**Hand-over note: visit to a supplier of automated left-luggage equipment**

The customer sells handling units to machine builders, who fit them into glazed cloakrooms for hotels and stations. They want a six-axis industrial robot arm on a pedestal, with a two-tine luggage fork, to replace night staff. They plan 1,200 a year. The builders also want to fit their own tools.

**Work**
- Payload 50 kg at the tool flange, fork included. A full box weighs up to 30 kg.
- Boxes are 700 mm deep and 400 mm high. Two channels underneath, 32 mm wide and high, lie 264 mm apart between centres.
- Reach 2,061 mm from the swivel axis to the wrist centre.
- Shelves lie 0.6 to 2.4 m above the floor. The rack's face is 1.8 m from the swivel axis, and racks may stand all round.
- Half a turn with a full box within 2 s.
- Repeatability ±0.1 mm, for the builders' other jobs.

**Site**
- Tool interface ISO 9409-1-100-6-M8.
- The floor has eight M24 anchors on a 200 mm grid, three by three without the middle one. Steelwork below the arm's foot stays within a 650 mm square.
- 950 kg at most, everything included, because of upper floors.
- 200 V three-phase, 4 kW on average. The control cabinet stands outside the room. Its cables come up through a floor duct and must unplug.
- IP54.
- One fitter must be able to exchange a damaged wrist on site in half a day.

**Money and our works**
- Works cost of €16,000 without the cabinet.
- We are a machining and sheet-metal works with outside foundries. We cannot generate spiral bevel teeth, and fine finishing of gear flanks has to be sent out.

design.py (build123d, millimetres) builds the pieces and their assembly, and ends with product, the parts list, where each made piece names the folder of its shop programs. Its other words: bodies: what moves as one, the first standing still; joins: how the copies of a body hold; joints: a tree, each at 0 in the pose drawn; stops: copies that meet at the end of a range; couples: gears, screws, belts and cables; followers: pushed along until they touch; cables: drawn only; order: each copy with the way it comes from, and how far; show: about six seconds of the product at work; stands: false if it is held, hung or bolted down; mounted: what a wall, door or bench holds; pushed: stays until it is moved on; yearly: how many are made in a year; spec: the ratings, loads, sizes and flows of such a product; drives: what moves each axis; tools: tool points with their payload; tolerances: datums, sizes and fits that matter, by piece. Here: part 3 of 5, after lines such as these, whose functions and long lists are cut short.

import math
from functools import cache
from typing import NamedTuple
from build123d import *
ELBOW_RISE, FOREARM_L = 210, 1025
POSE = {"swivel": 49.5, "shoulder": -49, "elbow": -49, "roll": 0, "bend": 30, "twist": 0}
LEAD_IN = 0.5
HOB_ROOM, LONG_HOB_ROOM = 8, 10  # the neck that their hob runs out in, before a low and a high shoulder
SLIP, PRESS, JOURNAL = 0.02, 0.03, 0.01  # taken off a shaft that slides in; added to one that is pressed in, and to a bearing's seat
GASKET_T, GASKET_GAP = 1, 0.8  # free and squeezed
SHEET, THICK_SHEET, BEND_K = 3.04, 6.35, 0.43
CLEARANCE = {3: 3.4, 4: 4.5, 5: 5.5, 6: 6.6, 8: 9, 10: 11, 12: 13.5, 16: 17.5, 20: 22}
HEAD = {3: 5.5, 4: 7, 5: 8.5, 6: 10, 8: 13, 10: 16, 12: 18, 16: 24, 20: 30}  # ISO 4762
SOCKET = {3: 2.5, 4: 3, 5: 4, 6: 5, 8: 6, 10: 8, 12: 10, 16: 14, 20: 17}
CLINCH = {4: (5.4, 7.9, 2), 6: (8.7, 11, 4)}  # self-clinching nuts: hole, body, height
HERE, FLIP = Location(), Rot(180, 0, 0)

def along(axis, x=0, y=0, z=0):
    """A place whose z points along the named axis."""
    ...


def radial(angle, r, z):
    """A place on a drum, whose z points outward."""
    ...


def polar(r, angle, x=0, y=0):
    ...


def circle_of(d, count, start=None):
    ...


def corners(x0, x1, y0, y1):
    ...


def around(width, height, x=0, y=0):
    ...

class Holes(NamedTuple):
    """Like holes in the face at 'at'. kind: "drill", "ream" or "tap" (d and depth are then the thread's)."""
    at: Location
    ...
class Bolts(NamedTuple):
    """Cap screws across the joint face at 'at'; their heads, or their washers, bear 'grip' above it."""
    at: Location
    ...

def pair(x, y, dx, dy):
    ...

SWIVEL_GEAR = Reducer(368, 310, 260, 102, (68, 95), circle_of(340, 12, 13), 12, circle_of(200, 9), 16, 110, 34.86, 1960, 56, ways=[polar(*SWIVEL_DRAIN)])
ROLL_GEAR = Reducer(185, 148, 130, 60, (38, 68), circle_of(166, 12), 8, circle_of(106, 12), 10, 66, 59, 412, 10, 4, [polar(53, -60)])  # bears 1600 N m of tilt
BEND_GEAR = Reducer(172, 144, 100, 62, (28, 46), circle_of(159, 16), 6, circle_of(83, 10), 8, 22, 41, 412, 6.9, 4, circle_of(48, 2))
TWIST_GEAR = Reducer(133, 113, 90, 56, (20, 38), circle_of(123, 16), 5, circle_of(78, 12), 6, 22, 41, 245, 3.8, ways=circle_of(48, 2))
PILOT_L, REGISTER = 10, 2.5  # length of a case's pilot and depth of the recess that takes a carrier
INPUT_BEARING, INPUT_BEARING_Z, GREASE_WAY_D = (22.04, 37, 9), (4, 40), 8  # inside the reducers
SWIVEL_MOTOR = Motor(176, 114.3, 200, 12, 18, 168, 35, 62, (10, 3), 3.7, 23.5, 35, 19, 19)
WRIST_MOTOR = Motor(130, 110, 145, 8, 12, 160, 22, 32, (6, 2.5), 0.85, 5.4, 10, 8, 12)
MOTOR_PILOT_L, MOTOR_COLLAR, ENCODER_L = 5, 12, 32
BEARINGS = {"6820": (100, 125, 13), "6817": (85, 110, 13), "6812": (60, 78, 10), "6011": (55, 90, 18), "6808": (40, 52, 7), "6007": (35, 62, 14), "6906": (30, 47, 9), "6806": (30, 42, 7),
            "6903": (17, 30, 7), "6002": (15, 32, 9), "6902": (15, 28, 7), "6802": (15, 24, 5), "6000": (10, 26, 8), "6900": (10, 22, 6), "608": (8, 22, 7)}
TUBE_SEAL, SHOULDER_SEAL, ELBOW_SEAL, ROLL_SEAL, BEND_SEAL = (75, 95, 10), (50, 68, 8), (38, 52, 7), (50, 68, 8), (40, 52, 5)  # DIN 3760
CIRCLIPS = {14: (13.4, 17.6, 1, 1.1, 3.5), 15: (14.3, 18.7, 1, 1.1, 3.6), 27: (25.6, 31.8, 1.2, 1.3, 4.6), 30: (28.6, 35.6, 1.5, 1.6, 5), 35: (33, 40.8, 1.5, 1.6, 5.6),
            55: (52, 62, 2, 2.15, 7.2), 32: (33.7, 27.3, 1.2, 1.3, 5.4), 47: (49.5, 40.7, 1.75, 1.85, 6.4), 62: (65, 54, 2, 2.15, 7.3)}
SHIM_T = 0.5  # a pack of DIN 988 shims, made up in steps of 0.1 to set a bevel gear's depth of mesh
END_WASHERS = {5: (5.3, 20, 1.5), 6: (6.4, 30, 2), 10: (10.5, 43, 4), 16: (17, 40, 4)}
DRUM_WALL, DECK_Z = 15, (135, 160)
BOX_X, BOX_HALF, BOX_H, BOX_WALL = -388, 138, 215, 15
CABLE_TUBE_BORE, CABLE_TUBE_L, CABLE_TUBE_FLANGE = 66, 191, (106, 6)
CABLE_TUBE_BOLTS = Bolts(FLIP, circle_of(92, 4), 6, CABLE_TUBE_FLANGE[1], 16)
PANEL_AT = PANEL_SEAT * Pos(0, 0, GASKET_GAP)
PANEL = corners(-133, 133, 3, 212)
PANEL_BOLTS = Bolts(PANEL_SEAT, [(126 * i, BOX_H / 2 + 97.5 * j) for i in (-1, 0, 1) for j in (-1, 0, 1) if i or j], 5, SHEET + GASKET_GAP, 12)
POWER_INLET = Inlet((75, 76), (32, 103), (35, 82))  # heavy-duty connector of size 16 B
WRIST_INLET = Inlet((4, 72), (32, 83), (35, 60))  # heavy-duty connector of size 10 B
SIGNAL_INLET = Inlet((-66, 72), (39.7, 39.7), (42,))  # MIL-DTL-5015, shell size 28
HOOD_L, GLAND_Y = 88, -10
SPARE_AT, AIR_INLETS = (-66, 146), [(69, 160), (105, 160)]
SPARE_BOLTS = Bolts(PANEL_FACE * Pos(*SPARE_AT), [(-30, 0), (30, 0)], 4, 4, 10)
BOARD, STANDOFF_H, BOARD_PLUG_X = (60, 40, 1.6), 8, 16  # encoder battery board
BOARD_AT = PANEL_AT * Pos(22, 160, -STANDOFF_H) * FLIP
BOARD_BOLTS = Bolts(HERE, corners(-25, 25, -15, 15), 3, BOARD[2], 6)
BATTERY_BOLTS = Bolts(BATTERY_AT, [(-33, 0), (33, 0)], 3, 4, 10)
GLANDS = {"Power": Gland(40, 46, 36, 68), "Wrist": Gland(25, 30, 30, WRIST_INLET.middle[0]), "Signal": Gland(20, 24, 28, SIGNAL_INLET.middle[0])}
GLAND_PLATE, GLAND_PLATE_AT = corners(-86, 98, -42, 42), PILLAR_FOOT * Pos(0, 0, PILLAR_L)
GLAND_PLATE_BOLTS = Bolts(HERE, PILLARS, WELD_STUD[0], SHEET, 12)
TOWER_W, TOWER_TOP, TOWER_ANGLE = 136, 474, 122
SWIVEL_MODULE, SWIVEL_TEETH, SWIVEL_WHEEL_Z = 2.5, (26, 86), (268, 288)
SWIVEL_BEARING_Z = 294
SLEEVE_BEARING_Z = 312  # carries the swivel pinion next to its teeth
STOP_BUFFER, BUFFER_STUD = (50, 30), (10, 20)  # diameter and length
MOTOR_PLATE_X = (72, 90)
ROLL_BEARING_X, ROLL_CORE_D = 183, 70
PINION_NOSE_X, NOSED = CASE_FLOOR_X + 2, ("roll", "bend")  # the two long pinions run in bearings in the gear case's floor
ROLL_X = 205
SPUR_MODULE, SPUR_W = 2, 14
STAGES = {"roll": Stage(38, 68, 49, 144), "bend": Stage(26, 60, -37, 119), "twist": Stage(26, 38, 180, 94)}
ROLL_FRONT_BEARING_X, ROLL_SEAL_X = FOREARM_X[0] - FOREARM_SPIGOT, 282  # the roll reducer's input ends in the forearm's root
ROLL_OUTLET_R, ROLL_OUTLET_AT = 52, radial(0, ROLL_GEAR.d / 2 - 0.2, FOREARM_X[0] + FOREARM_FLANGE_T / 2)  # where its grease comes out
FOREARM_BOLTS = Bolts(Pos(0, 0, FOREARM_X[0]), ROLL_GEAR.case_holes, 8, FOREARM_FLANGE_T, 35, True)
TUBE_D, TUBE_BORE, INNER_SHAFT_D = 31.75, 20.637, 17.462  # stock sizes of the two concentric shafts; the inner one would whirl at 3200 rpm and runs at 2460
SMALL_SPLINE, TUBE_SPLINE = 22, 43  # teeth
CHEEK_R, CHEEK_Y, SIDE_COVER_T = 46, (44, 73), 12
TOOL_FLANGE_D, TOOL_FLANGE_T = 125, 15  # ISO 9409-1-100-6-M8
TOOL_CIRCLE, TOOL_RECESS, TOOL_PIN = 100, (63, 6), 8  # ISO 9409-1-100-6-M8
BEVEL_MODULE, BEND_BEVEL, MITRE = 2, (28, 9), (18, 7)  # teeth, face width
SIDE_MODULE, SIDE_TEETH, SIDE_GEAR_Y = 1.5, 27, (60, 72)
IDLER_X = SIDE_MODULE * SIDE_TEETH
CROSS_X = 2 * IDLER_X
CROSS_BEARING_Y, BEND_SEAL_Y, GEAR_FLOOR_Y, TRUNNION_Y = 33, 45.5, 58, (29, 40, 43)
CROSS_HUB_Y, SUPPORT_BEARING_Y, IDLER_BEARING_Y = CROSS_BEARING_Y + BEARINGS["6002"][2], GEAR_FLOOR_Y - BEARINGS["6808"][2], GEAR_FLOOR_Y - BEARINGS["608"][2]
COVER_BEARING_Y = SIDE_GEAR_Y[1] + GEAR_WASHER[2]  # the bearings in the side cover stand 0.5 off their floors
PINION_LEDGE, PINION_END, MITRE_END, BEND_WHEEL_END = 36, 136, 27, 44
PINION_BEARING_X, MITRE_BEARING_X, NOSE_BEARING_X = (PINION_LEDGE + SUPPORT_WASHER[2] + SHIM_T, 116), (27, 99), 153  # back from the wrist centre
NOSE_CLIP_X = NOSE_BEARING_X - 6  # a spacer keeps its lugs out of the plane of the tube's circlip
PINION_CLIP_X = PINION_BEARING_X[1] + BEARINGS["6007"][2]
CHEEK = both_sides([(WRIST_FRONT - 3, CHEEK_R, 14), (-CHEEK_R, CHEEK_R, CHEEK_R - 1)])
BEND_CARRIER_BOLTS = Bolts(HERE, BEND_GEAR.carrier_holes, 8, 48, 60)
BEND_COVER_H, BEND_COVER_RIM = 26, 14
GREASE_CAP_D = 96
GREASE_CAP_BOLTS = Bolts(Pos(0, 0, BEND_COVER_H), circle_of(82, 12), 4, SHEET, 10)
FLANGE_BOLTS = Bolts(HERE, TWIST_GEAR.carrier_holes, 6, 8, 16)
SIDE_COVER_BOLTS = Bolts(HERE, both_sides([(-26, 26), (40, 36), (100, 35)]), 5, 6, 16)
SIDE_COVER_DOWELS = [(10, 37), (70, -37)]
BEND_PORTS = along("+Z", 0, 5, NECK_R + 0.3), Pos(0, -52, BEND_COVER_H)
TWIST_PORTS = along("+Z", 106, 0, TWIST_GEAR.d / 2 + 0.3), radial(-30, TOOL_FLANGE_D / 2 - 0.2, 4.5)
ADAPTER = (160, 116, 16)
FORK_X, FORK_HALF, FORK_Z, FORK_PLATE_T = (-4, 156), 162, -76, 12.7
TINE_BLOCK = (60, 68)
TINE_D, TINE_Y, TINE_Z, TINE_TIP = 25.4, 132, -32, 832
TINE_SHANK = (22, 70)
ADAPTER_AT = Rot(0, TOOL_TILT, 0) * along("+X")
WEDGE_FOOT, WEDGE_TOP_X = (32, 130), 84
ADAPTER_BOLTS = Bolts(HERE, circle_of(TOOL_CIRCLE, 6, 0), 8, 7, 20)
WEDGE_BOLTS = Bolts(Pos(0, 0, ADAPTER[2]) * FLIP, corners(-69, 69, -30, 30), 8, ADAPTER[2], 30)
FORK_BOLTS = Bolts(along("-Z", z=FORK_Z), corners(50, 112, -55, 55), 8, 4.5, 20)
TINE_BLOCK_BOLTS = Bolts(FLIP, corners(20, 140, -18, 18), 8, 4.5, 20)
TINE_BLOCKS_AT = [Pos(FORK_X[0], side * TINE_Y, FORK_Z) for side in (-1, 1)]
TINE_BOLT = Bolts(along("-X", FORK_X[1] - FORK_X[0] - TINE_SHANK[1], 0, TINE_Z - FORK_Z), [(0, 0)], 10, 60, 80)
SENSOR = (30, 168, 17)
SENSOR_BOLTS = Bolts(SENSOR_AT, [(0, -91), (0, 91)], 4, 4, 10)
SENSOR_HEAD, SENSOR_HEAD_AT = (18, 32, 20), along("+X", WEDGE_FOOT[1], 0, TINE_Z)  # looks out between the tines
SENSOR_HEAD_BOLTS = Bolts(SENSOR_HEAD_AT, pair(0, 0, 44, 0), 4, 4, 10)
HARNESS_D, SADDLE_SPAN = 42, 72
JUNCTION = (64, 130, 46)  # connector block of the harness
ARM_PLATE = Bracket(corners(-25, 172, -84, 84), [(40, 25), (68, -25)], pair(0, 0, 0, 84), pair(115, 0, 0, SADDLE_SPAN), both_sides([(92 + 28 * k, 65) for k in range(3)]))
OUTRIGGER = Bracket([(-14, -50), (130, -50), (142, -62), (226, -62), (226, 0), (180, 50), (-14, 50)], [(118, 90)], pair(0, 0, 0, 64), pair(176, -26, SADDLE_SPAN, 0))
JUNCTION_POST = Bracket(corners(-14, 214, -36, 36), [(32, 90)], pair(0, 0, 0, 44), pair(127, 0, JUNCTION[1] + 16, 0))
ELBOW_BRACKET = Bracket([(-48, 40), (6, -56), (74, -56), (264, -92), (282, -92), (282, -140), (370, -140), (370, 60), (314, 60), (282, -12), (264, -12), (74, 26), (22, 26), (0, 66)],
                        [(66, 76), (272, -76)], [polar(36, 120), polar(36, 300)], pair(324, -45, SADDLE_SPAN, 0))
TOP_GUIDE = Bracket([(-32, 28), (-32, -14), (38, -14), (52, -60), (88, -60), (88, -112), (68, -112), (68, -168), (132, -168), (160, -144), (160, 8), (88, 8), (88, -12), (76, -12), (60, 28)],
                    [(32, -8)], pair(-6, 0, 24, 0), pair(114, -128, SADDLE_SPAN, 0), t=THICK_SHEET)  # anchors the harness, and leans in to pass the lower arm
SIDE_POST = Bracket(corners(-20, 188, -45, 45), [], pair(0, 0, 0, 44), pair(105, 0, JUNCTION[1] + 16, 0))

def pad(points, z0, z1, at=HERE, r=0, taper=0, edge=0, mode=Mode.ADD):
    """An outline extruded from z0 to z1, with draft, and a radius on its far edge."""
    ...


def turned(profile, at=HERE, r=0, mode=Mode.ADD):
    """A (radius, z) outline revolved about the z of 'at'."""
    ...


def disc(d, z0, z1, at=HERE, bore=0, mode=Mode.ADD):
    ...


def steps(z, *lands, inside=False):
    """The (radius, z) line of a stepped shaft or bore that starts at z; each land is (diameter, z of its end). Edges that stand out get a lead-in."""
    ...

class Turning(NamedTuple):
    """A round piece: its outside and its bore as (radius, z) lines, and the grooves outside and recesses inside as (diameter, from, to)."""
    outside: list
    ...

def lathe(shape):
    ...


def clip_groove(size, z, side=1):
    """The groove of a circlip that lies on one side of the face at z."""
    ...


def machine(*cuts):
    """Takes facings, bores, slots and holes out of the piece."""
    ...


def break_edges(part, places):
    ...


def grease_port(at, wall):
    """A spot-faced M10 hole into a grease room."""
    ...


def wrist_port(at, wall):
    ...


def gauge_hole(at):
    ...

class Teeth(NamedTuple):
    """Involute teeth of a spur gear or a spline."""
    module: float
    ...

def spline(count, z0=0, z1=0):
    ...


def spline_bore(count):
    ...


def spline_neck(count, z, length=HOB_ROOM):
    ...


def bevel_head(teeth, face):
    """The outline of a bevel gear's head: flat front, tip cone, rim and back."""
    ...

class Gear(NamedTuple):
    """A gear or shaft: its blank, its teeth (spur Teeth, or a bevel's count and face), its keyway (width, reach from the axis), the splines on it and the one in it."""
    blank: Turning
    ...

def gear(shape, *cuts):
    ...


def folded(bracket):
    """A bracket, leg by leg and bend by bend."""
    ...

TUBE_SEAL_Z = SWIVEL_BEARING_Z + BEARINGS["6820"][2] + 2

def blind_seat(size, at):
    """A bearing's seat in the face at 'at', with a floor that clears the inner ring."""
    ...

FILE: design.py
SIDE_COVER_EDGE, SIDE_COVER_PLUGS = 2, [Pos(*p, SIDE_COVER_T - 1) for p in pair(IDLER_X, 0, 42, 24)]
SIDE_COVER_CUTS = [
    *[cut for x, size in ((0, "6000"), (IDLER_X, "608"), (CROSS_X, "6000")) for cut in blind_seat(size, Pos(x, 0) * FLIP)],
    Holes(FLIP, [(x, -y) for x, y in SIDE_COVER_DOWELS], 6.03, 7, "ream"),
    SIDE_COVER_BOLTS.clear(SIDE_COVER_T - SIDE_COVER_BOLTS.grip),
    *[grease_port(at, SIDE_COVER_T) for at in SIDE_COVER_PLUGS],
]


def make_side_cover():
    with BuildPart() as part:
        pad(CHEEK, 0, SIDE_COVER_T)
        chamfer(part.faces().sort_by(Axis.Z)[-1].edges(), SIDE_COVER_EDGE)
        machine(*SIDE_COVER_CUTS)
    return part.part


BEND_COVER = Turning([(BEND_GEAR.d / 2 - LEAD_IN, 0), (BEND_GEAR.d / 2, LEAD_IN), (BEND_GEAR.d / 2, BEND_COVER_RIM - 1), (BEND_GEAR.d / 2 - 1, BEND_COVER_RIM), (73.5, BEND_COVER_RIM), (72, 21), (56, BEND_COVER_H)],
                     steps(0, (BEND_GEAR.pilot, PILOT_L + 1), (135, 18), (64, BEND_COVER_H), inside=True))
BEND_COVER_CUTS = [Bolts(HERE, BEND_GEAR.case_holes, 6, 5, 0).clear(BEND_COVER_RIM - 5), GREASE_CAP_BOLTS.tapped(BEND_COVER_H - 18), wrist_port(BEND_PORTS[1], BEND_COVER_H - 18)]


def make_bend_cover():
    with BuildPart() as part:
        lathe(BEND_COVER)
        machine(*BEND_COVER_CUTS)
    return part.part


def make_grease_cap():
    with BuildPart() as part:
        disc(GREASE_CAP_D, 0, SHEET)
        machine(GREASE_CAP_BOLTS._replace(at=HERE).clear())
    return part.part


FLANGE_WELL, FLANGE_FLOOR = (56, 5), TOOL_FLANGE_T - TOOL_RECESS[1]  # a web between well and recess shuts the twist reducer's grease in
TOOL_FLANGE = Turning(steps(-REGISTER, (TOOL_FLANGE_D, TOOL_FLANGE_T)),
                      [*steps(-REGISTER, (TWIST_GEAR.carrier, 0), FLANGE_WELL, inside=True)[:-2], (FLANGE_WELL[0] / 2, FLANGE_WELL[1]), (0, FLANGE_WELL[1]),
                       (0, FLANGE_FLOOR), (TOOL_RECESS[0] / 2, FLANGE_FLOOR), *steps(FLANGE_FLOOR, (TOOL_RECESS[0], TOOL_FLANGE_T), inside=True)[2:]])
TOOL_FLANGE_HOLES = [Holes(TWIST_PORTS[1], [(0, 0)], 5, (TOOL_FLANGE_D - FLANGE_WELL[0]) / 2 + 1, tip=118), wrist_port(TWIST_PORTS[1], 6), gauge_hole(radial(-90, TOOL_FLANGE_D / 2, 7))]
TOOL_PIN_AT = polar(TOOL_CIRCLE / 2, 90)
TOOL_FLANGE_CUTS = [FLANGE_BOLTS.clear(TOOL_FLANGE_T - FLANGE_BOLTS.grip), ADAPTER_BOLTS.on(Pos(0, 0, TOOL_FLANGE_T)).tapped(TOOL_FLANGE_T + REGISTER),
                    Holes(Pos(0, 0, TOOL_FLANGE_T), [TOOL_PIN_AT], TOOL_PIN, 8, "ream")]


def make_tool_flange():
    with BuildPart() as part:
        lathe(TOOL_FLANGE)
        machine(*TOOL_FLANGE_CUTS, *TOOL_FLANGE_HOLES)
    return part.part


# ================================================================ gears and shafts
def spur_blank(teeth, hub, *collars):
    """The outside of a spur gear; its hub, and a collar beyond it, is (diameter, z of its free end)."""
    rim = (teeth.tip_d, teeth.z1)
    return steps(hub[1], (hub[0], teeth.z0), rim) if hub[1] < teeth.z0 else steps(teeth.z0, rim, hub, *collars)


def bevel_blank(size, *lands):
    head = bevel_head(*size)
    return head + [(lands[0][0] / 2, head[-1][1])] + steps(head[-1][1], *lands)[2:]


def spur(teeth, bore, key, *hub):
    """A keyed spur gear."""
    outside = spur_blank(teeth, *hub)
    return Gear(Turning(outside, steps(outside[0][1], (bore, outside[-1][1]), inside=True)), teeth, keyway(bore, key))


def keyway(bore, key):
    return key[0], bore / 2 + key[1] + 0.2


def splined(outside, teeth, count, *lands):
    """A gear that is broached right through; lands: of its bore, where a pilot lies beside the spline."""
    z0, z1 = outside[0][1], outside[-1][1]
    return Gear(Turning(outside, steps(z0, *lands or [(spline_bore(count), z1)], inside=True)), teeth, socket=spline(count, z0, z1))


def splined_wheel(stage, count, hub):
    teeth = Teeth(SPUR_MODULE, stage.wheel, 0, SPUR_W)
    return splined(spur_blank(teeth, hub), teeth, count)


def motor_pinion(stage):
    z = stage.x - MOTOR_PLATE_X[0]
    return spur(Teeth(SPUR_MODULE, stage.pinion, z, z + SPUR_W), WRIST_MOTOR.shaft, WRIST_MOTOR.key, (34, MOTOR_COLLAR))


def nosed_pinion(stage):
    """A pinion that is carried at both ends: by the motor's shaft in its blind bore, and by a bearing on its nose. Its screw goes in through the nose."""
    z, nose, relief = stage.x - MOTOR_PLATE_X[0], PINION_NOSE_X - MOTOR_PLATE_X[0], WRIST_MOTOR.reach
    teeth, end = Teeth(SPUR_MODULE, stage.pinion, z, z + SPUR_W), nose + BEARINGS["6903"][2]
    return Gear(Turning(steps(MOTOR_COLLAR, (38, z), (teeth.tip_d, teeth.z1), (21, nose), (journal("6903"), end)),
                        steps(MOTOR_COLLAR, (WRIST_MOTOR.shaft, PINION_WEB[0]), inside=True)[:2] + [(WRIST_MOTOR.shaft / 2, PINION_WEB[0])] + [(CLEARANCE[6] / 2, z) for z in PINION_WEB]
                        + [(PINION_SCREW_WAY / 2, z) for z in (PINION_WEB[1], end)], [], [(29, relief, relief + 5)]),
                teeth, keyway(WRIST_MOTOR.shaft, WRIST_MOTOR.key))


def bevel(size, hub, end):
    """A bevel gear for a reducer's splined input shaft."""
    return splined(bevel_blank(size, (hub, end)), size, SMALL_SPLINE, (spline_bore(SMALL_SPLINE), end - PILOT[1]), (PILOT[0], end))


def spacer(size, bore, z0, z1):
    """A ring that lies against a bearing's outer ring."""
    return Turning(steps(z0, (BEARINGS[size][1] - 0.2, z1)), steps(z0, (bore, z1), inside=True))


def from_wrist(x):
    """The long shafts are measured back from the wrist centre."""
    return FOREARM_L - x


def journal(size):
    bore = BEARINGS[size][0]
    return bore + JOURNAL / (2 if bore < 10 else 1)


SWIVEL_INPUT_KEY, ROLL_INPUT_KEY = (12, 3), (10, 2)
PILOT = (15, 5)  # centres a gear beside its spline: diameter and length
SMALL_SPLINE_D, TUBE_SPLINE_D = spline(SMALL_SPLINE).tip_d, spline(TUBE_SPLINE).tip_d
MITRE_FRONT, BEND_BEVEL_FRONT = bevel_head(*MITRE)[0][1], bevel_head(*BEND_BEVEL)[0][1]
SWIVEL_PINION_TEETH = Teeth(SWIVEL_MODULE, SWIVEL_TEETH[0], TOWER_TOP - SWIVEL_WHEEL_Z[1] - 1, TOWER_TOP - SWIVEL_WHEEL_Z[0] + 1)
SWIVEL_SOCKET_END, SLEEVE_CLIP_Z = SWIVEL_MOTOR.reach + 2, TOWER_TOP - SLEEVE_BEARING_Z - BEARINGS["6011"][2]
SWIVEL_SOCKET = steps(MOTOR_COLLAR, (SWIVEL_MOTOR.shaft, SWIVEL_SOCKET_END), (END_WASHERS[10][1] + 1, SWIVEL_PINION_TEETH.z1), inside=True)
SWIVEL_PINION = Gear(Turning(steps(MOTOR_COLLAR, (54, SLEEVE_CLIP_Z - 7), (journal("6011"), TOWER_TOP - SLEEVE_BEARING_Z), (58.5, SWIVEL_PINION_TEETH.z0), (SWIVEL_PINION_TEETH.tip_d, SWIVEL_PINION_TEETH.z1)),
                             [*SWIVEL_SOCKET[:2], (SWIVEL_MOTOR.shaft / 2, SWIVEL_SOCKET_END), *SWIVEL_SOCKET[4:]], [clip_groove(55, SLEEVE_CLIP_Z, -1)]),
                     SWIVEL_PINION_TEETH, keyway(SWIVEL_MOTOR.shaft, SWIVEL_MOTOR.key))
SWIVEL_WHEEL = spur(Teeth(SWIVEL_MODULE, SWIVEL_TEETH[1], 0, SWIVEL_WHEEL_Z[1] - SWIVEL_WHEEL_Z[0]), BEARINGS["6820"][0] + PRESS, SWIVEL_INPUT_KEY, (112, SWIVEL_BEARING_Z - SWIVEL_WHEEL_Z[0]))
PINION_WEB, PINION_SCREW_WAY = (40, 48), HEAD[6] + 1
ROLL_PINION, BEND_PINION, TWIST_PINION = [(nosed_pinion if axis in NOSED else motor_pinion)(stage) for axis, stage in STAGES.items()]
TUBE_BEARING_X, ROLL_WHEEL_BORE, ROLL_HUB_L, TWIST_HUB_L = 139, 55, 24, 20
ROLL_WHEEL = spur(Teeth(SPUR_MODULE, STAGES["roll"].wheel, 0, SPUR_W), ROLL_WHEEL_BORE, ROLL_INPUT_KEY, (74, ROLL_HUB_L), (65, ROLL_BEARING_X - STAGES["roll"].x))
BEND_WHEEL = splined_wheel(STAGES["bend"], TUBE_SPLINE, (35, TUBE_BEARING_X - STAGES["bend"].x))
TWIST_WHEEL = splined_wheel(STAGES["twist"], SMALL_SPLINE, (22, TWIST_HUB_L))

# the side train: each shaft has a bearing on either side of its spur gear
SIDE_GEAR_TEETH, CROSS_NECK_Y = Teeth(SIDE_MODULE, SIDE_TEETH, *SIDE_GEAR_Y), 50
SIDE_GEAR = splined(spur_blank(SIDE_GEAR_TEETH, (20, CROSS_HUB_Y)), SIDE_GEAR_TEETH, SMALL_SPLINE, (PILOT[0], CROSS_NECK_Y + 4), (spline_bore(SMALL_SPLINE), SIDE_GEAR_Y[1]))
IDLER = Gear(Turning(steps(IDLER_BEARING_Y, (journal("608"), GEAR_FLOOR_Y), (12, SIDE_GEAR_Y[0]), (SIDE_GEAR_TEETH.tip_d, SIDE_GEAR_Y[1]), (12, COVER_BEARING_Y),
                           (journal("608"), COVER_BEARING_Y + BEARINGS["608"][2]))), SIDE_GEAR_TEETH)
CROSS_SHAFT = Gear(Turning(bevel_blank(MITRE, (19, CROSS_BEARING_Y - SHIM_T), (journal("6002"), CROSS_HUB_Y - 0.5), (PILOT[0] - SLIP, CROSS_NECK_Y), (SMALL_SPLINE_D, SIDE_GEAR_Y[1] - 0.5),
                                       (journal("6000"), COVER_BEARING_Y + BEARINGS["6000"][2])), [], [spline_neck(SMALL_SPLINE, CROSS_NECK_Y)]),
                   MITRE, splines=(spline(SMALL_SPLINE, CROSS_NECK_Y + HOB_ROOM, SIDE_GEAR_Y[1] - 0.5),))
MITRE_GEAR, BEND_BEVEL_WHEEL = bevel(MITRE, 21, MITRE_END), bevel(BEND_BEVEL, 28, BEND_WHEEL_END)
# its bearing's seat closes by 0.02 as it is pressed in
TRUNNION = Turning(steps(TRUNNION_Y[0], (BEARINGS["6808"][0] + 2 * PRESS, TRUNNION_Y[1]), (44, TRUNNION_Y[2]), (journal("6808"), GEAR_FLOOR_Y)),
                   steps(TRUNNION_Y[0], (BEARINGS["6002"][1] + SLIP, CROSS_HUB_Y), (27, GEAR_FLOOR_Y), inside=True), [], [clip_groove(32, CROSS_BEARING_Y, -1)])

# the wrist's two input shafts, one in the other; they plug on to the long shafts, so the wrist comes off whole
PINION_SOCKET, MITRE_SPLINE = spline(TUBE_SPLINE, PINION_END - 20, PINION_END), spline(SMALL_SPLINE, 116, 129)
MITRE_CLIP_X, MITRE_NECK_X = MITRE_BEARING_X[1] + BEARINGS["6802"][2] + SHIM_T, MITRE_SPLINE.z0 - HOB_ROOM
BEND_BEVEL_PINION = Gear(Turning(bevel_blank(BEND_BEVEL, (42, PINION_BEARING_X[0]), (journal("6007"), PINION_END)),
                                 steps(BEND_BEVEL_FRONT, (34.6, 23.5), (BEARINGS["6902"][1], MITRE_BEARING_X[0] + BEARINGS["6902"][2]), (22, MITRE_BEARING_X[1]),
                                       (BEARINGS["6802"][1], MITRE_CLIP_X + 2), (spline_bore(TUBE_SPLINE), PINION_END), inside=True),
                                 [clip_groove(35, PINION_CLIP_X), (34.6, PINION_BEARING_X[0] + 16, PINION_BEARING_X[1] - 2)], [(TUBE_SPLINE_D + 1, PINION_SOCKET.z0 - 6, PINION_SOCKET.z0)]),
                         BEND_BEVEL, socket=PINION_SOCKET)
MITRE_SHAFT = Gear(Turning(bevel_blank(MITRE, (19, MITRE_BEARING_X[0] - SHIM_T), (journal("6902"), MITRE_NECK_X), (SMALL_SPLINE_D, MITRE_SPLINE.z1 + LEAD_IN))[:-1] + [(4.25, MITRE_SPLINE.z1 + 3.5)],
                           [], [spline_neck(SMALL_SPLINE, MITRE_NECK_X), clip_groove(15, MITRE_CLIP_X), (14.6, MITRE_BEARING_X[0] + 9, MITRE_BEARING_X[1] - 2)]),
                   MITRE, splines=(MITRE_SPLINE._replace(z1=MITRE_SPLINE.z1 + 3.5),))
SPACER_START = PINION_BEARING_X[0] + BEARINGS["6007"][2]
BEARING_SPACER = spacer("6007", 54, SPACER_START, PINION_BEARING_X[1])
NOSE_SPACER = spacer("6906", 42, NOSE_CLIP_X + 0.2, NOSE_BEARING_X)
ROLL_SPACER = spacer("6812", 72, ROLL_BEARING_X + BEARINGS["6812"][2], ROLL_X - 0.4)  # the roll reducer's carrier shuts it in

# the long shafts: the tube is located in the forearm's nose, and the inner shaft floats 0.5 between the mitre shaft and the motor plate
TUBE_CLIP_Z, INNER_CLIP_Z, TUBE_NECK_Z = from_wrist(STAGES["bend"].x), from_wrist(STAGES["twist"].x), from_wrist(TUBE_BEARING_X + 0.5)
TUBE_FRONT, TUBE_REAR = spline(TUBE_SPLINE, PINION_SOCKET.z0 + 1, PINION_END - 3), spline(TUBE_SPLINE, TUBE_NECK_Z + LONG_HOB_ROOM, TUBE_CLIP_Z + 4)
BEND_TUBE = Gear(Turning(steps(TUBE_FRONT.z0, (TUBE_SPLINE_D, TUBE_FRONT.z1 + LONG_HOB_ROOM), (journal("6906"), NOSE_BEARING_X + BEARINGS["6906"][2]), (TUBE_D, from_wrist(TUBE_BEARING_X + BEARINGS["6806"][2])),
                               (journal("6806"), TUBE_NECK_Z), (TUBE_SPLINE_D, TUBE_REAR.z1)),
                         [(TUBE_BORE / 2, TUBE_FRONT.z0), (TUBE_BORE / 2, TUBE_REAR.z1)],
                         [spline_neck(TUBE_SPLINE, TUBE_FRONT.z1, LONG_HOB_ROOM), clip_groove(30, NOSE_BEARING_X, -1), clip_groove(27, TUBE_CLIP_Z), spline_neck(TUBE_SPLINE, TUBE_NECK_Z, LONG_HOB_ROOM)]),
                 splines=(TUBE_FRONT, TUBE_REAR))
INNER_FRONT, INNER_REAR = spline(SMALL_SPLINE, MITRE_NECK_X + 0.5, MITRE_SPLINE.z1 + 1.3), spline(SMALL_SPLINE, INNER_CLIP_Z - TWIST_HUB_L + LONG_HOB_ROOM, from_wrist(MOTOR_PLATE_X[1]))
INNER_FLOOR, INNER_END = INNER_FRONT.z1 + 7, INNER_REAR.z1 + BEARINGS["6900"][2]
TWIST_SHAFT = Gear(Turning(steps(INNER_FRONT.z0, (INNER_SHAFT_D, INNER_CLIP_Z - TWIST_HUB_L), (SMALL_SPLINE_D, INNER_REAR.z1), (journal("6900"), INNER_END)),
                           [*steps(INNER_FRONT.z0, (spline_bore(SMALL_SPLINE), INNER_FLOOR), inside=True)[:2], (spline_bore(SMALL_SPLINE) / 2, INNER_FLOOR), (0, INNER_FLOOR), (0, INNER_END)],
                           [clip_groove(14, INNER_CLIP_Z), spline_neck(SMALL_SPLINE, INNER_CLIP_Z - TWIST_HUB_L, LONG_HOB_ROOM)]),
                   splines=(INNER_REAR,), socket=INNER_FRONT)
CABLE_TUBE = Turning(steps(-CABLE_TUBE_FLANGE[1], (CABLE_TUBE_FLANGE[0], 0), (TUBE_SEAL[0] - 0.04, CABLE_TUBE_L)), steps(-CABLE_TUBE_FLANGE[1], (CABLE_TUBE_BORE, CABLE_TUBE_L), inside=True))


def make_swivel_pinion():
    return gear(SWIVEL_PINION)


def make_swivel_wheel():
    return gear(SWIVEL_WHEEL)


def make_roll_pinion():
    return gear(ROLL_PINION)


def make_bend_pinion():
    return gear(BEND_PINION)


def make_twist_pinion():
    return gear(TWIST_PINION)


def make_roll_wheel():
    return gear(ROLL_WHEEL)


def make_bend_wheel():
    return gear(BEND_WHEEL)


def make_twist_wheel():
    return gear(TWIST_WHEEL)


def make_side_gear():
    return gear(SIDE_GEAR)


def make_idler_gear():
    return gear(IDLER)


def make_mitre_gear():
    return gear(MITRE_GEAR)


def make_bend_bevel_wheel():
    return gear(BEND_BEVEL_WHEEL)


def make_bend_bevel_pinion():
    return gear(BEND_BEVEL_PINION)


def make_mitre_shaft():
    return gear(MITRE_SHAFT)


def make_cross_shaft():
    return gear(CROSS_SHAFT)


def make_bend_tube():
    return gear(BEND_TUBE)


def make_twist_shaft():
    return gear(TWIST_SHAFT)


def make_trunnion():
    with BuildPart() as part:
        lathe(TRUNNION)
    return part.part


def make_bearing_spacer():
    with BuildPart() as part:
        lathe(BEARING_SPACER)
    return part.part


def make_nose_spacer():
    with BuildPart() as part:
        lathe(NOSE_SPACER)
    return part.part


def make_roll_spacer():
    with BuildPart() as part:
        lathe(ROLL_SPACER)
    return part.part


def make_cable_tube():
    with BuildPart() as part:
        lathe(CABLE_TUBE)
        machine(CABLE_TUBE_BOLTS.clear())
    return part.part


# ================================================================ fork tool
ADAPTER_OUTLINE = corners(-ADAPTER[0] / 2, ADAPTER[0] / 2, -ADAPTER[1] / 2, ADAPTER[1] / 2)
ADAPTER_SPIGOT = (TOOL_RECESS[0] - 0.04, TOOL_RECESS[1] - 1)
ADAPTER_CUTS = [ADAPTER_BOLTS.clear(ADAPTER[2] - ADAPTER_BOLTS.grip), WEDGE_BOLTS.clear(), Holes(FLIP, [(TOOL_PIN_AT[0], -TOOL_PIN_AT[1])], TOOL_PIN + 0.03, 9, "ream")]
WEDGE_BACK = [((p := (ADAPTER_AT * Pos(0, v, ADAPTER[2])).position).X, p.Z) for v in (-55, 48)]
WEDGE_TOP = WEDGE_BACK[1][1]
WEDGE = [(*WEDGE_BACK[0], 1), (*WEDGE_BACK[1], 1), (WEDGE_TOP_X, WEDGE_TOP, 1), (WEDGE_FOOT[1], -20, 1), (WEDGE_FOOT[1], FORK_Z, 1), (WEDGE_FOOT[0], FORK_Z, 1), (WEDGE_FOOT[0], WEDGE_BACK[0][1], 12)]
WEDGE_CUTS = [WEDGE_BOLTS.on(ADAPTER_AT).tapped(), FORK_BOLTS.tapped(), SENSOR_HEAD_BOLTS.tapped()]
TOOL_SOCKET_AT = Pos(61, 30, WEDGE_TOP)
TOOL_SOCKET_BOLTS = Bolts(TOOL_SOCKET_AT, [(0, -26), (0, 26)], 4, 4, 10)
TINE_BLOCK_L = FORK_X[1] - FORK_X[0]
TINE_AT = along("+X", TINE_BLOCK_L, 0, TINE_Z - FORK_Z)
TINE_BLOCK_CUTS = [Holes(TINE_AT, [(0, 0)], TINE_SHANK[0], TINE_SHANK[1] + 1, "ream"), TINE_BOLT.clear(TINE_BLOCK_L - TINE_SHANK[1] - TINE_BOLT.grip), TINE_BLOCK_BOLTS.tapped()]
TINE_L = TINE_TIP - FORK_X[1]
TINE = Turning(steps(-TINE_SHANK[1], (TINE_SHANK[0] - 0.03, 0), (TINE_D, TINE_L))[:-2] + [(TINE_D / 2, TINE_L - 14), (8, TINE_L)])
TINE_THREAD = TINE_BOLT._replace(at=Pos(0, 0, -TINE_SHANK[1]) * FLIP).tapped()
FORK_PLATE_CUTS = [*[bolts.clear(FORK_PLATE_T - bolts.grip)._replace(mouth=LEAD_IN) for bolts in (FORK_BOLTS, *map(TINE_BLOCK_BOLTS.on, TINE_BLOCKS_AT))], SENSOR_BOLTS.tapped()]
FORK_PLATE_RIMS = [Pos(0, 0, FORK_Z), along("-Z", z=FORK_Z - FORK_PLATE_T)]


def make_tool_adapter():
    with BuildPart() as part:
        pad(ADAPTER_OUTLINE, 0, ADAPTER[2], r=4)
        lathe(Turning(steps(-ADAPTER_SPIGOT[1], (ADAPTER_SPIGOT[0], 1))))
        machine(*ADAPTER_CUTS)
    return part.part


def make_tool_wedge():
    with BuildPart() as part:
        pad(WEDGE, -ADAPTER[0] / 2, ADAPTER[0] / 2, along("-Y"))
        machine(*WEDGE_CUTS, TOOL_SOCKET_BOLTS.tapped())
    return part.part


def make_fork_plate():
    with BuildPart() as part:
        pad(corners(*FORK_X, -FORK_HALF, FORK_HALF), FORK_Z - FORK_PLATE_T, FORK_Z, r=2)
        break_edges(part, FORK_PLATE_RIMS)
        machine(*FORK_PLATE_CUTS)
    return part.part


def make_tine_block():
    with BuildPart() as part:
        pad(corners(0, TINE_BLOCK_L, -TINE_BLOCK[0] / 2, TINE_BLOCK[0] / 2), 0, TINE_BLOCK[1], r=2)
        machine(*TINE_BLOCK_CUTS)
    return part.part


def make_tine():
    with BuildPart() as part:
        lathe(TINE)
        machine(TINE_THREAD)
    return part.part


# ================================================================ sheet metal and board
STANDOFF_D, AIR_THREAD = 5, 12


def on_panel(*patterns):
    return [tuple((PANEL_AT.inverse() * bolts.at * Pos(*p)).position)[:2] for bolts in patterns for p in bolts.points]


STANDOFFS, PANEL_NUTS = on_panel(BOARD_BOLTS.on(BOARD_AT), BATTERY_BOLTS), on_panel(POWER_INLET.bolts, WRIST_INLET.bolts, SIGNAL_INLET.bolts, SPARE_BOLTS)
PANEL_WINDOWS = [around(*inlet.cut, *inlet.middle) for inlet in (POWER_INLET, WRIST_INLET)]
PANEL_CUTS = [Holes(Pos(0, 0, SHEET), PANEL_NUTS, CLINCH[4][0], SHEET, through=True)]
PANEL_HOLES = [PANEL_BOLTS._replace(at=HERE, grip=SHEET).clear(), Holes(Pos(0, 0, SHEET), AIR_INLETS, AIR_THREAD + 0.5, SHEET, through=True),
               Holes(Pos(0, 0, SHEET), [SIGNAL_INLET.middle], *SIGNAL_INLET.cut, SHEET, through=True)]


def make_connector_plate():
    with BuildPart() as part:
        pad(PANEL, 0, SHEET, r=4)
        for window in PANEL_WINDOWS:
            pad(window, 0, SHEET, r=2, mode=Mode.SUBTRACT)
        machine(*PANEL_HOLES, *PANEL_CUTS)
    return part.part


GLAND_PLATE_HOLES = [GLAND_PLATE_BOLTS.clear(), *[Holes(Pos(0, 0, SHEET), [(gland.x, 0)], gland.m + 0.5, SHEET, through=True) for gland in GLANDS.values()]]


def make_gland_plate():
    with BuildPart() as part:
        pad(GLAND_PLATE, 0, SHEET, r=8)
        machine(*GLAND_PLATE_HOLES)
    return part.part


PANEL_GASKET_WINDOW = corners(BOX_WALL + 3 - BOX_HALF, BOX_HALF - BOX_WALL - 3, BOX_WALL + 3, BOX_H - BOX_WALL - 3)


def gasket(outline, bolts, window):
    with BuildPart() as part:
        pad(outline, 0, GASKET_T, r=4)
        pad(window, 0, GASKET_T, r=2, mode=Mode.SUBTRACT)
        machine(bolts._replace(at=HERE).clear())
    return part.part


def make_panel_gasket():
    return gasket(PANEL, PANEL_BOLTS, PANEL_GASKET_WINDOW)


def make_arm_cable_plate():
    return folded(ARM_PLATE)


def make_outrigger():
    return folded(OUTRIGGER)


def make_junction_post():
    return folded(JUNCTION_POST)


def make_elbow_bracket():
    return folded(ELBOW_BRACKET)


def make_top_guide():
    return folded(TOP_GUIDE)


def make_side_post():
    return folded(SIDE_POST)


def make_battery_board():
    with BuildPart() as part:
        pad(corners(-BOARD[0] / 2, BOARD[0] / 2, -BOARD[1] / 2, BOARD[1] / 2), 0, BOARD[2])
        machine(Holes(Pos(0, 0, BOARD[2]), BOARD_BOLTS.points, 3.2, BOARD[2], through=True))
    return part.part


# ================================================================ bought parts
@cache
def make_screw(m, length):  # ISO 4762
    with BuildPart() as part:
        turned([(0, -length), (m / 2 - 0.5, -length), (m / 2, 0.5 - length), (m / 2, 0), (HEAD[m] / 2, 0), (HEAD[m] / 2, 0.9 * m), (HEAD[m] / 2 - 0.1 * m, m), (0, m)])
        pad(circle_of(SOCKET[m] * 2 / math.sqrt(3), 6), 0.45 * m, m, mode=Mode.SUBTRACT)
    return part.part


def make_ring(bore, outside, width):
    """Washers, shims, lip seals, bushes and sleeves."""
    with BuildPart() as part:
        disc(outside, 0, width, bore=bore)
    return part.part


def make_circlip(size):
    groove, other, width, _, lug = CIRCLIPS[size]
    (bore, outside), lugs = sorted((groove, other)), sorted((groove, groove + math.copysign(2 * lug, other - groove)))
    with BuildPart() as part:
        disc(lugs[1], 0, width, bore=lugs[0])
        pad(corners(0, outside, -bore / 8 - lug, bore / 8 + lug), 0, width, mode=Mode.INTERSECT)
        disc(outside, 0, width, bore=bore)
        pad(corners(0, outside, -bore / 8, bore / 8), 0, width, mode=Mode.SUBTRACT)
    return part.part


def raceway(size, play=0):
    """The inner ring's outside, with the groove that the balls run in."""
    bore, outside, width = BEARINGS[size]
    r = (bore + 0.32 * (outside - bore)) / 2 + play
    return [(r, 0.3), (r, 0.35 * width + play), (r - 0.6, 0.35 * width + play), (r - 0.6, 0.65 * width - play), (r, 0.65 * width - play), (r, width - 0.3)]


def make_inner_ring(size):
    (bore, _, width), race = BEARINGS[size], raceway(size)
    with BuildPart() as part:
        turned([(bore / 2, 0), (race[0][0], 0), *race[1:-1], (race[0][0], width), (bore / 2, width)])
    return part.part


def make_outer_ring(size):
    """With its balls and cage, which stand back from the faces."""
    bore, outside, width = BEARINGS[size]
    land = (bore + 0.7 * (outside - bore)) / 2
    with BuildPart() as part:
        turned([(land, 0.3), (land, 0), (outside / 2 - 0.3, 0), (outside / 2, 0.3), (outside / 2, width - 0.3), (outside / 2 - 0.3, width), (land, width), (land, width - 0.3), *raceway(size, 0.02)[::-1]])
    return part.part


def make_dowel(d, length):  # ISO 2338
    with BuildPart() as part:
        lathe(Turning(steps(0, (d, length))))
    return part.part


def make_diamond_pin(d, length, sunk):
    """Its shank is ground to r6, a press fit in H7, and its free end bears along y only."""
    with BuildPart() as part:
        lathe(Turning(steps(0, (d + PRESS, sunk - 0.5), (d, length))))
        for side in (-1, 1):
            pad([(0, 0.65 * d), (side * 0.38 * d, 0), (0, -0.65 * d), (side * d, -d), (side * d, d)], sunk, length, mode=Mode.SUBTRACT)
    return part.part


def make_set_screw(m):  # ISO 4026
    with BuildPart() as part:
        turned([(0, -m), (0.4 * m, -m), (m / 2, -0.9 * m), (m / 2, 0), (0, 0)])
        pad(circle_of(m / math.sqrt(3), 6), -0.4 * m, 0, mode=Mode.SUBTRACT)
    return part.part


def make_stop_buffer():
    with BuildPart() as part:
        turned([(0, 0), (STOP_BUFFER[0] / 2, 0), (STOP_BUFFER[0] / 2, STOP_BUFFER[1], 4), (0, STOP_BUFFER[1])])
        lathe(Turning(steps(-BUFFER_STUD[1], (BUFFER_STUD[0], 1))))
    return part.part


def make_stop_pad(size):
    with BuildPart() as part:
        pad(around(size.length, size.width), 0, size.height, r=3, edge=2)
        machine(size.bolts.clear(size.height - size.bolts.grip))
    return part.part


O_RING_CORD, O_RING_GROOVE = 2, (1.6, 2.7)


def o_ring_z(reducer):
    return reducer.flange[0] - 3.5 if reducer is BEND_GEAR else reducer.flange[1] + 3.5


def make_o_ring(reducer):
    with BuildPart() as part:
        Torus(reducer.pilot / 2 - O_RING_GROOVE[0] + O_RING_CORD / 2, O_RING_CORD / 2)
    return part.part


def make_grease_plug():
    with BuildPart() as part:
        lathe(Turning(steps(-8, (10, 0), (14, 3))))
        pad(circle_of(5.8, 6), -2, 3, mode=Mode.SUBTRACT)
    return part.part


def spigot(d):
    """A bought unit's pilot, with its play taken off."""
    return d - (0.1 if d > 150 else 0.04)


def main_bearings(reducer):
    """Section and heights of a reducer's two angular-contact bearings."""
    return 12 if reducer.carrier > 120 else 6, [round(share * reducer.height) for share in (0.14, 0.65)]


def make_main_bearing(reducer):
    size = main_bearings(reducer)[0]
    return make_ring(reducer.carrier - size, reducer.carrier + size / 2, size)


def make_reducer_case(reducer):
    low, high = reducer.flange
    lands, top = [(spigot(reducer.pilot), low), (reducer.d, high)], reducer.height - 1
    if top > high:
        lands.append((spigot(reducer.pilot), min(high + PILOT_L, top)))
    if top > high + PILOT_L:
        lands.append((reducer.pilot - 11, top))
    size, heights = main_bearings(reducer)
    with BuildPart() as part:
        lathe(Turning(steps(3, *lands), steps(3, (reducer.carrier + 0.04, lands[-1][1]), inside=True)))
        for z in heights:
            disc(reducer.carrier + size / 2, z, z + size, mode=Mode.SUBTRACT)
        if reducer.lid:
            disc(reducer.carrier + 4, reducer.height - reducer.lid + 0.5, top, bore=reducer.input_d + 0.1)
        if reducer is BEND_GEAR:  # ways for the carrier's screws
            machine(Holes(Pos(0, 0, top) * Rot(0, 0, POSE["bend"]), reducer.carrier_holes, 15, reducer.lid, through=True))
        if reducer is ROLL_GEAR:
            machine(ROLL_CASE_THREADS, Holes(Pos(0, 0, top), circle_of(2 * ROLL_OUTLET_R, 6, 0), GREASE_WAY_D, reducer.lid, through=True))
        else:
            z = o_ring_z(reducer) - O_RING_GROOVE[1] / 2
            disc(reducer.pilot + 1, z, z + O_RING_GROOVE[1], bore=reducer.pilot - 2 * O_RING_GROOVE[0], mode=Mode.SUBTRACT)
            machine(reducer.case_bolts(0).clear())
    return part.part


ROLL_CASE_THREADS = FOREARM_BOLTS.on(Pos(0, 0, -ROLL_X)).tapped()


def carrier_threads(reducer):
    return Holes(FLIP, reducer.carrier_holes, reducer.carrier_m, 2 * reducer.carrier_m, "tap")


def make_reducer_carrier(reducer):
    (size, heights), top = main_bearings(reducer), reducer.height - reducer.lid
    seat = [BEARINGS["6817"][1:]] * (reducer is SWIVEL_GEAR)  # of the centre gear's lower bearing
    with BuildPart() as part:
        lathe(Turning(steps(0, (spigot(reducer.carrier), top)), steps(0, *seat, (reducer.input_d + 0.1, top), inside=True)))
        for z in heights:
            disc(reducer.carrier + 1, z - 0.04, z + size + 0.04, bore=reducer.carrier - size - 0.06, mode=Mode.SUBTRACT)
        machine(BEND_CARRIER_BOLTS.clear(top - BEND_CARRIER_BOLTS.grip) if reducer is BEND_GEAR else carrier_threads(reducer))
        for p in reducer.ways:
            disc(GREASE_WAY_D, 0, top, Pos(*p), mode=Mode.SUBTRACT)
        for z in INPUT_BEARING_Z if reducer in (BEND_GEAR, TWIST_GEAR) else ():
            disc(INPUT_BEARING[1], z, z + INPUT_BEARING[2], mode=Mode.SUBTRACT)
    return part.part


def feather(key, shaft_d, z0, z1):
    """The key that comes fitted in a bought shaft."""
    with BuildSketch(along("+X", shaft_d / 2 - 1.5, 0, (z0 + z1) / 2), mode=Mode.PRIVATE) as outline:
        SlotOverall(z1 - z0, key[0], rotation=90)
    extrude(outline.sketch, key[1] + 1.5)


INPUT_GEAR_PAST = 26  # from the motor shaft's end to the input gear's


def make_input_gear(reducer, motor):
    """Sits on the motor's shaft, in the motor's coordinates."""
    with BuildPart() as part:
        end = motor.reach + INPUT_GEAR_PAST
        lathe(Turning(steps(MOTOR_COLLAR, (reducer.input_d, end)), steps(MOTOR_COLLAR, (motor.shaft, motor.reach + 1), (CLEARANCE[shaft_thread(motor).d], end), inside=True)))
        pad(corners(0, motor.shaft / 2 + motor.key[1] + 0.2, -motor.key[0] / 2, motor.key[0] / 2), 0, motor.reach, mode=Mode.SUBTRACT)
    return part.part


def make_swivel_centre_gear():
    low, end = SWIVEL_WHEEL_Z[0] - DECK_Z[1], TUBE_SEAL_Z - 2 - DECK_Z[1]
    with BuildPart() as part:
        lathe(Turning(steps(0, (journal("6817"), BEARINGS["6817"][2]), (92, 50), (SWIVEL_GEAR.input_d, low), (journal("6820"), end)), steps(0, (78, 54), (84, end), inside=True)))
        feather(SWIVEL_INPUT_KEY, BEARINGS["6820"][0], low + 1, low + 23)
    return part.part


def make_roll_centre_gear():
    rear, wheel, seat = [x - ROLL_X for x in (TUBE_BEARING_X, STAGES["roll"].x, ROLL_BEARING_X)]
    front, end, width = ROLL_FRONT_BEARING_X - ROLL_X, ROLL_SEAL_X + ROLL_SEAL[2] + 3 - ROLL_X, BEARINGS["6812"][2]
    with BuildPart() as part:
        lathe(Turning(steps(rear, (ROLL_WHEEL_BORE - SLIP, seat + 0.5), (journal("6812"), seat + width), (ROLL_GEAR.input_d, front), (journal("6812"), front + width), (ROLL_SEAL[0], end)),
                      steps(rear, (BEARINGS["6806"][1], rear + 8), (38, end), inside=True), [clip_groove(ROLL_WHEEL_BORE, wheel, -1)]))
        feather(ROLL_INPUT_KEY, ROLL_WHEEL_BORE, wheel + 1, wheel + ROLL_HUB_L - 1)
    return part.part


BEND_INPUT_THREAD, TWIST_INPUT_THREAD = [Holes(Pos(0, 0, front + 1) * FLIP, [(0, 0)], 5, 12, "tap") for front in (BEND_BEVEL_FRONT, MITRE_FRONT)]


def input_shaft(thread, gear_end, end):
    """Measured from its bevel gear's apex."""
    teeth = spline(SMALL_SPLINE, thread.at.position.Z, gear_end - PILOT[1] + 0.5)
    return gear(Gear(Turning(steps(teeth.z0, (SMALL_SPLINE_D, teeth.z1), (PILOT[0] - SLIP, gear_end + SHIM_T), (BEND_GEAR.input_d, end))), splines=(teeth,)), thread)


def make_bend_input_shaft():
    return input_shaft(BEND_INPUT_THREAD, BEND_WHEEL_END, 111)


def make_twist_input_shaft():
    return input_shaft(TWIST_INPUT_THREAD, MITRE_END, 76)


def hexagon(across):
    return circle_of(across / math.cos(math.pi / 6), 6)


def octagon(across):
    return circle_of(across / math.cos(math.pi / 8), 8)


def motor_rooms(motor):
    """The air gap's diameter, and z of the brake's two faces."""
    return round(0.58 * motor.square), 8 - motor.length, 42 - motor.length


def screw_heads(m, circle, z):
    """Four of a motor's own screws, on a face that looks to its rear."""
    for p in circle_of(circle, 4):
        disc(HEAD[m], z - 0.6 * m, z, Pos(*p))
        pad(hexagon(SOCKET[m]), z - 0.6 * m, z - 0.1 * m, Pos(*p), mode=Mode.SUBTRACT)


def make_stator(motor):
    half = motor.square / 2
    gap, brake_rear, brake_front = motor_rooms(motor)
    with BuildPart() as part:
        pad(corners(-half, half, -half, half), -motor.flange, 0, r=14)
        disc(spigot(motor.pilot), 0, MOTOR_PILOT_L)
        pad(octagon(motor.square - 10), -motor.length, -motor.flange, r=6)
        for z0, z1 in ((-motor.flange - 18, -motor.flange), (-motor.length, brake_front + 20)):  # end shields
            pad(octagon(motor.square - 4), z0, z1, r=6)
        for angle in (0, 90):  # cooling ribs
            for k in range(-2, 3):
                pad(around(motor.square - 5, 4, 0, k * motor.square / 14), brake_front + 20, -motor.flange - 18, Rot(0, 0, angle))
        screw_heads(5, motor.square - 22, -motor.length)
        disc(motor.shaft + 6.06, -motor.length, MOTOR_PILOT_L, mode=Mode.SUBTRACT)
        disc(gap + 1, brake_front + 10, -24, mode=Mode.SUBTRACT)
        disc(gap + 24, brake_rear, brake_front, mode=Mode.SUBTRACT)
        machine(motor.bolts(0).clear())
    return part.part


def shaft_thread(motor):
    return Holes(Pos(0, 0, motor.reach), [(0, 0)], 10 if motor.shaft > 30 else 6, 24 if motor.shaft > 30 else 17, "tap")


def make_rotor(motor):
    gap, _, brake_front = motor_rooms(motor)
    with BuildPart() as part:
        lathe(Turning(steps(-motor.length - 12, (10, -motor.length + 1), (motor.shaft + 6, brake_front + 10.2), (gap, -24.2), (motor.shaft + 6, MOTOR_COLLAR), (motor.shaft - SLIP, motor.reach))))
        feather(motor.key, motor.shaft, MOTOR_COLLAR + 2, motor.reach - 2)
        machine(shaft_thread(motor))
    return part.part


def make_brake(motor):
    gap, brake_rear, brake_front = motor_rooms(motor)
    with BuildPart() as part:
        disc(gap + 24, brake_rear, brake_front, bore=motor.shaft + 6.1)
    return part.part


def make_encoder(motor):
    rear = -motor.length - ENCODER_L
    with BuildPart() as part:
        turned([(0, rear), (42, rear, 8), (44, -motor.length), (5.05, -motor.length), (5.05, -motor.length - 13), (0, -motor.length - 13)])
        screw_heads(3, 58, rear)
    return part.part


def plug_mouths(motor):
    """Where the power lead and the encoder lead enter a motor's angled plugs: from the side on the large motors, else from the rear."""
    turn = Rot(-90 * (motor.square > 150), 0, 0)
    return Pos(motor.square / 2 + 18, 0, 40 - motor.length) * turn * Pos(0, 0, -46), Pos(58, 0, -motor.length - 12) * turn * Pos(0, 0, -28)


def make_power_plug(motor):
    r = motor.lead / 2
    with BuildPart() as part:
        pad(corners(motor.square / 2 - 2, motor.square / 2 + 24, -16, 16), 24 - motor.length, 56 - motor.length, r=3)
        turned([(0, 0), (r + 2.5, 0), (r + 3.5, 12), (r + 7.5, 13), (r + 7.5, 60, 5), (0, 60)], plug_mouths(motor)[0])
    return part.part


def make_encoder_plug(motor):
    with BuildPart() as part:
        pad(corners(46, 62, -12, 12), -motor.length - 10, -motor.length, r=2)
        turned([(0, 0), (7, 0), (8, 12), (11, 13), (11, 38, 3), (0, 38)], plug_mouths(motor)[1])
    return part.part


def flanged_box(length, width, height, bolts, sole=0):
    """A small bought box, with a foot that reaches its screws; its length lies along the line between them."""
    reach = max(math.hypot(*p) for p in bolts.points) + bolts.m + 1
    turn = Rot(0, 0, 90 * (bolts.points[0][0] == 0))
    with BuildPart() as part:
        pad(corners(-reach, reach, -width / 2, width / 2), sole, bolts.grip, turn, r=3)
        pad(corners(-length / 2, length / 2, -width / 2, width / 2), sole, height, turn, r=4, edge=2)
        machine(bolts._replace(at=HERE).clear())
    return part.part


JUNCTION_BOLTS = Bolts(HERE, pair(0, 0, JUNCTION[1] + 16, 0), 6, 4, 12)
SADDLE_BOLTS = Bolts(HERE, pair(0, 0, SADDLE_SPAN, 0), 6, 2, 10)

SADDLE_R, GUIDE_R = HARNESS_D / 2 - 1, HARNESS_D / 2 + 3  # a saddle squeezes the sleeve, and the guide lets it slide
GUIDE_Z = GUIDE_R + 4
TOOL_SOCKET_H = 95


def make_junction_block():
    return flanged_box(JUNCTION[1], JUNCTION[0], JUNCTION[2], JUNCTION_BOLTS)


def make_battery():
    return flanged_box(56, 18, 32, BATTERY_BOLTS)


def make_spare_socket():
    return flanged_box(50, 40, 26, SPARE_BOLTS, GASKET_GAP)


def make_socket_gasket():
    return gasket(corners(-35, 35, -20, 20), SPARE_BOLTS, corners(-20, 20, -15, 15))


def make_box_sensor():
    return flanged_box(SENSOR[1], SENSOR[0], SENSOR[2], SENSOR_BOLTS)


def make_sensor_head():
    return flanged_box(SENSOR_HEAD[1], SENSOR_HEAD[0], SENSOR_HEAD[2], SENSOR_HEAD_BOLTS)


def make_tool_socket():
    foot = flanged_box(40, 36, 26, TOOL_SOCKET_BOLTS)
    with BuildPart() as part:
        add(foot)
        lathe(Turning(steps(24, (28, 48), (36, 80), (28, TOOL_SOCKET_H))))
    return part.part


def make_saddle():
    half, inside, t = SADDLE_SPAN / 2 + 8, SADDLE_R, SADDLE_BOLTS.grip
    with BuildPart() as part:
        pad(corners(-half, half, -12, 12), 0, t, r=3)
        for r, mode in ((inside + t, Mode.ADD), (inside, Mode.SUBTRACT)):
            pad([(-r, 0), (r, 0), (r, inside + r, r - 0.5), (-r, inside + r, r - 0.5)], -12, 12, along("-Y"), mode=mode)
        machine(SADDLE_BOLTS.clear())
    return part.part


def make_guide_saddle():
    half, outside = SADDLE_SPAN / 2 + 8, GUIDE_R + 6
    with BuildPart() as part:
        pad(corners(-half, half, -12, 12), 0, SADDLE_BOLTS.grip, r=3)
        pad([(-outside, 0), (outside, 0), (outside, GUIDE_Z + outside, outside - 0.5), (-outside, GUIDE_Z + outside, outside - 0.5)], -12, 12, along("-Y"))
        turned([(0, -13), (GUIDE_R + 3, -13), (GUIDE_R, -8, 12), (GUIDE_R, 8, 12), (GUIDE_R + 3, 13), (0, 13)], along("-Y", z=GUIDE_Z), mode=Mode.SUBTRACT)
        machine(SADDLE_BOLTS.clear())
    return part.part


def inlet_flange(inlet):
    return around(inlet.pitch[0] + 11, inlet.pitch[1] + 11)


def make_inlet_gasket(inlet):
    return gasket(inlet_flange(inlet), inlet.bolts, around(*inlet.cut))


def make_inlet(inlet):
    with BuildPart() as part:
        pad(inlet_flange(inlet), GASKET_GAP, inlet.bolts.grip, r=4)
        pad(around(43, inlet.pitch[1] - 10), GASKET_GAP, 28, r=5)
        pad(around(52, 28), 12, 28, r=3)  # locking lever
        pad(around(inlet.cut[0] - 1, inlet.cut[1] - 2), -14, GASKET_GAP, r=3)  # insert
        machine(inlet.bolts._replace(at=HERE).clear())
    return part.part


def make_hood(inlet, gland):
    with BuildPart() as part:
        pad(around(43, inlet.pitch[1] - 10), 28, 72, r=10, taper=1.5, edge=6)
        turned([(0, 64), (gland / 2, 64), (gland / 2, HOOD_L - 4), (gland / 2 - 3, HOOD_L), (0, HOOD_L)], Pos(0, GLAND_Y))
    return part.part
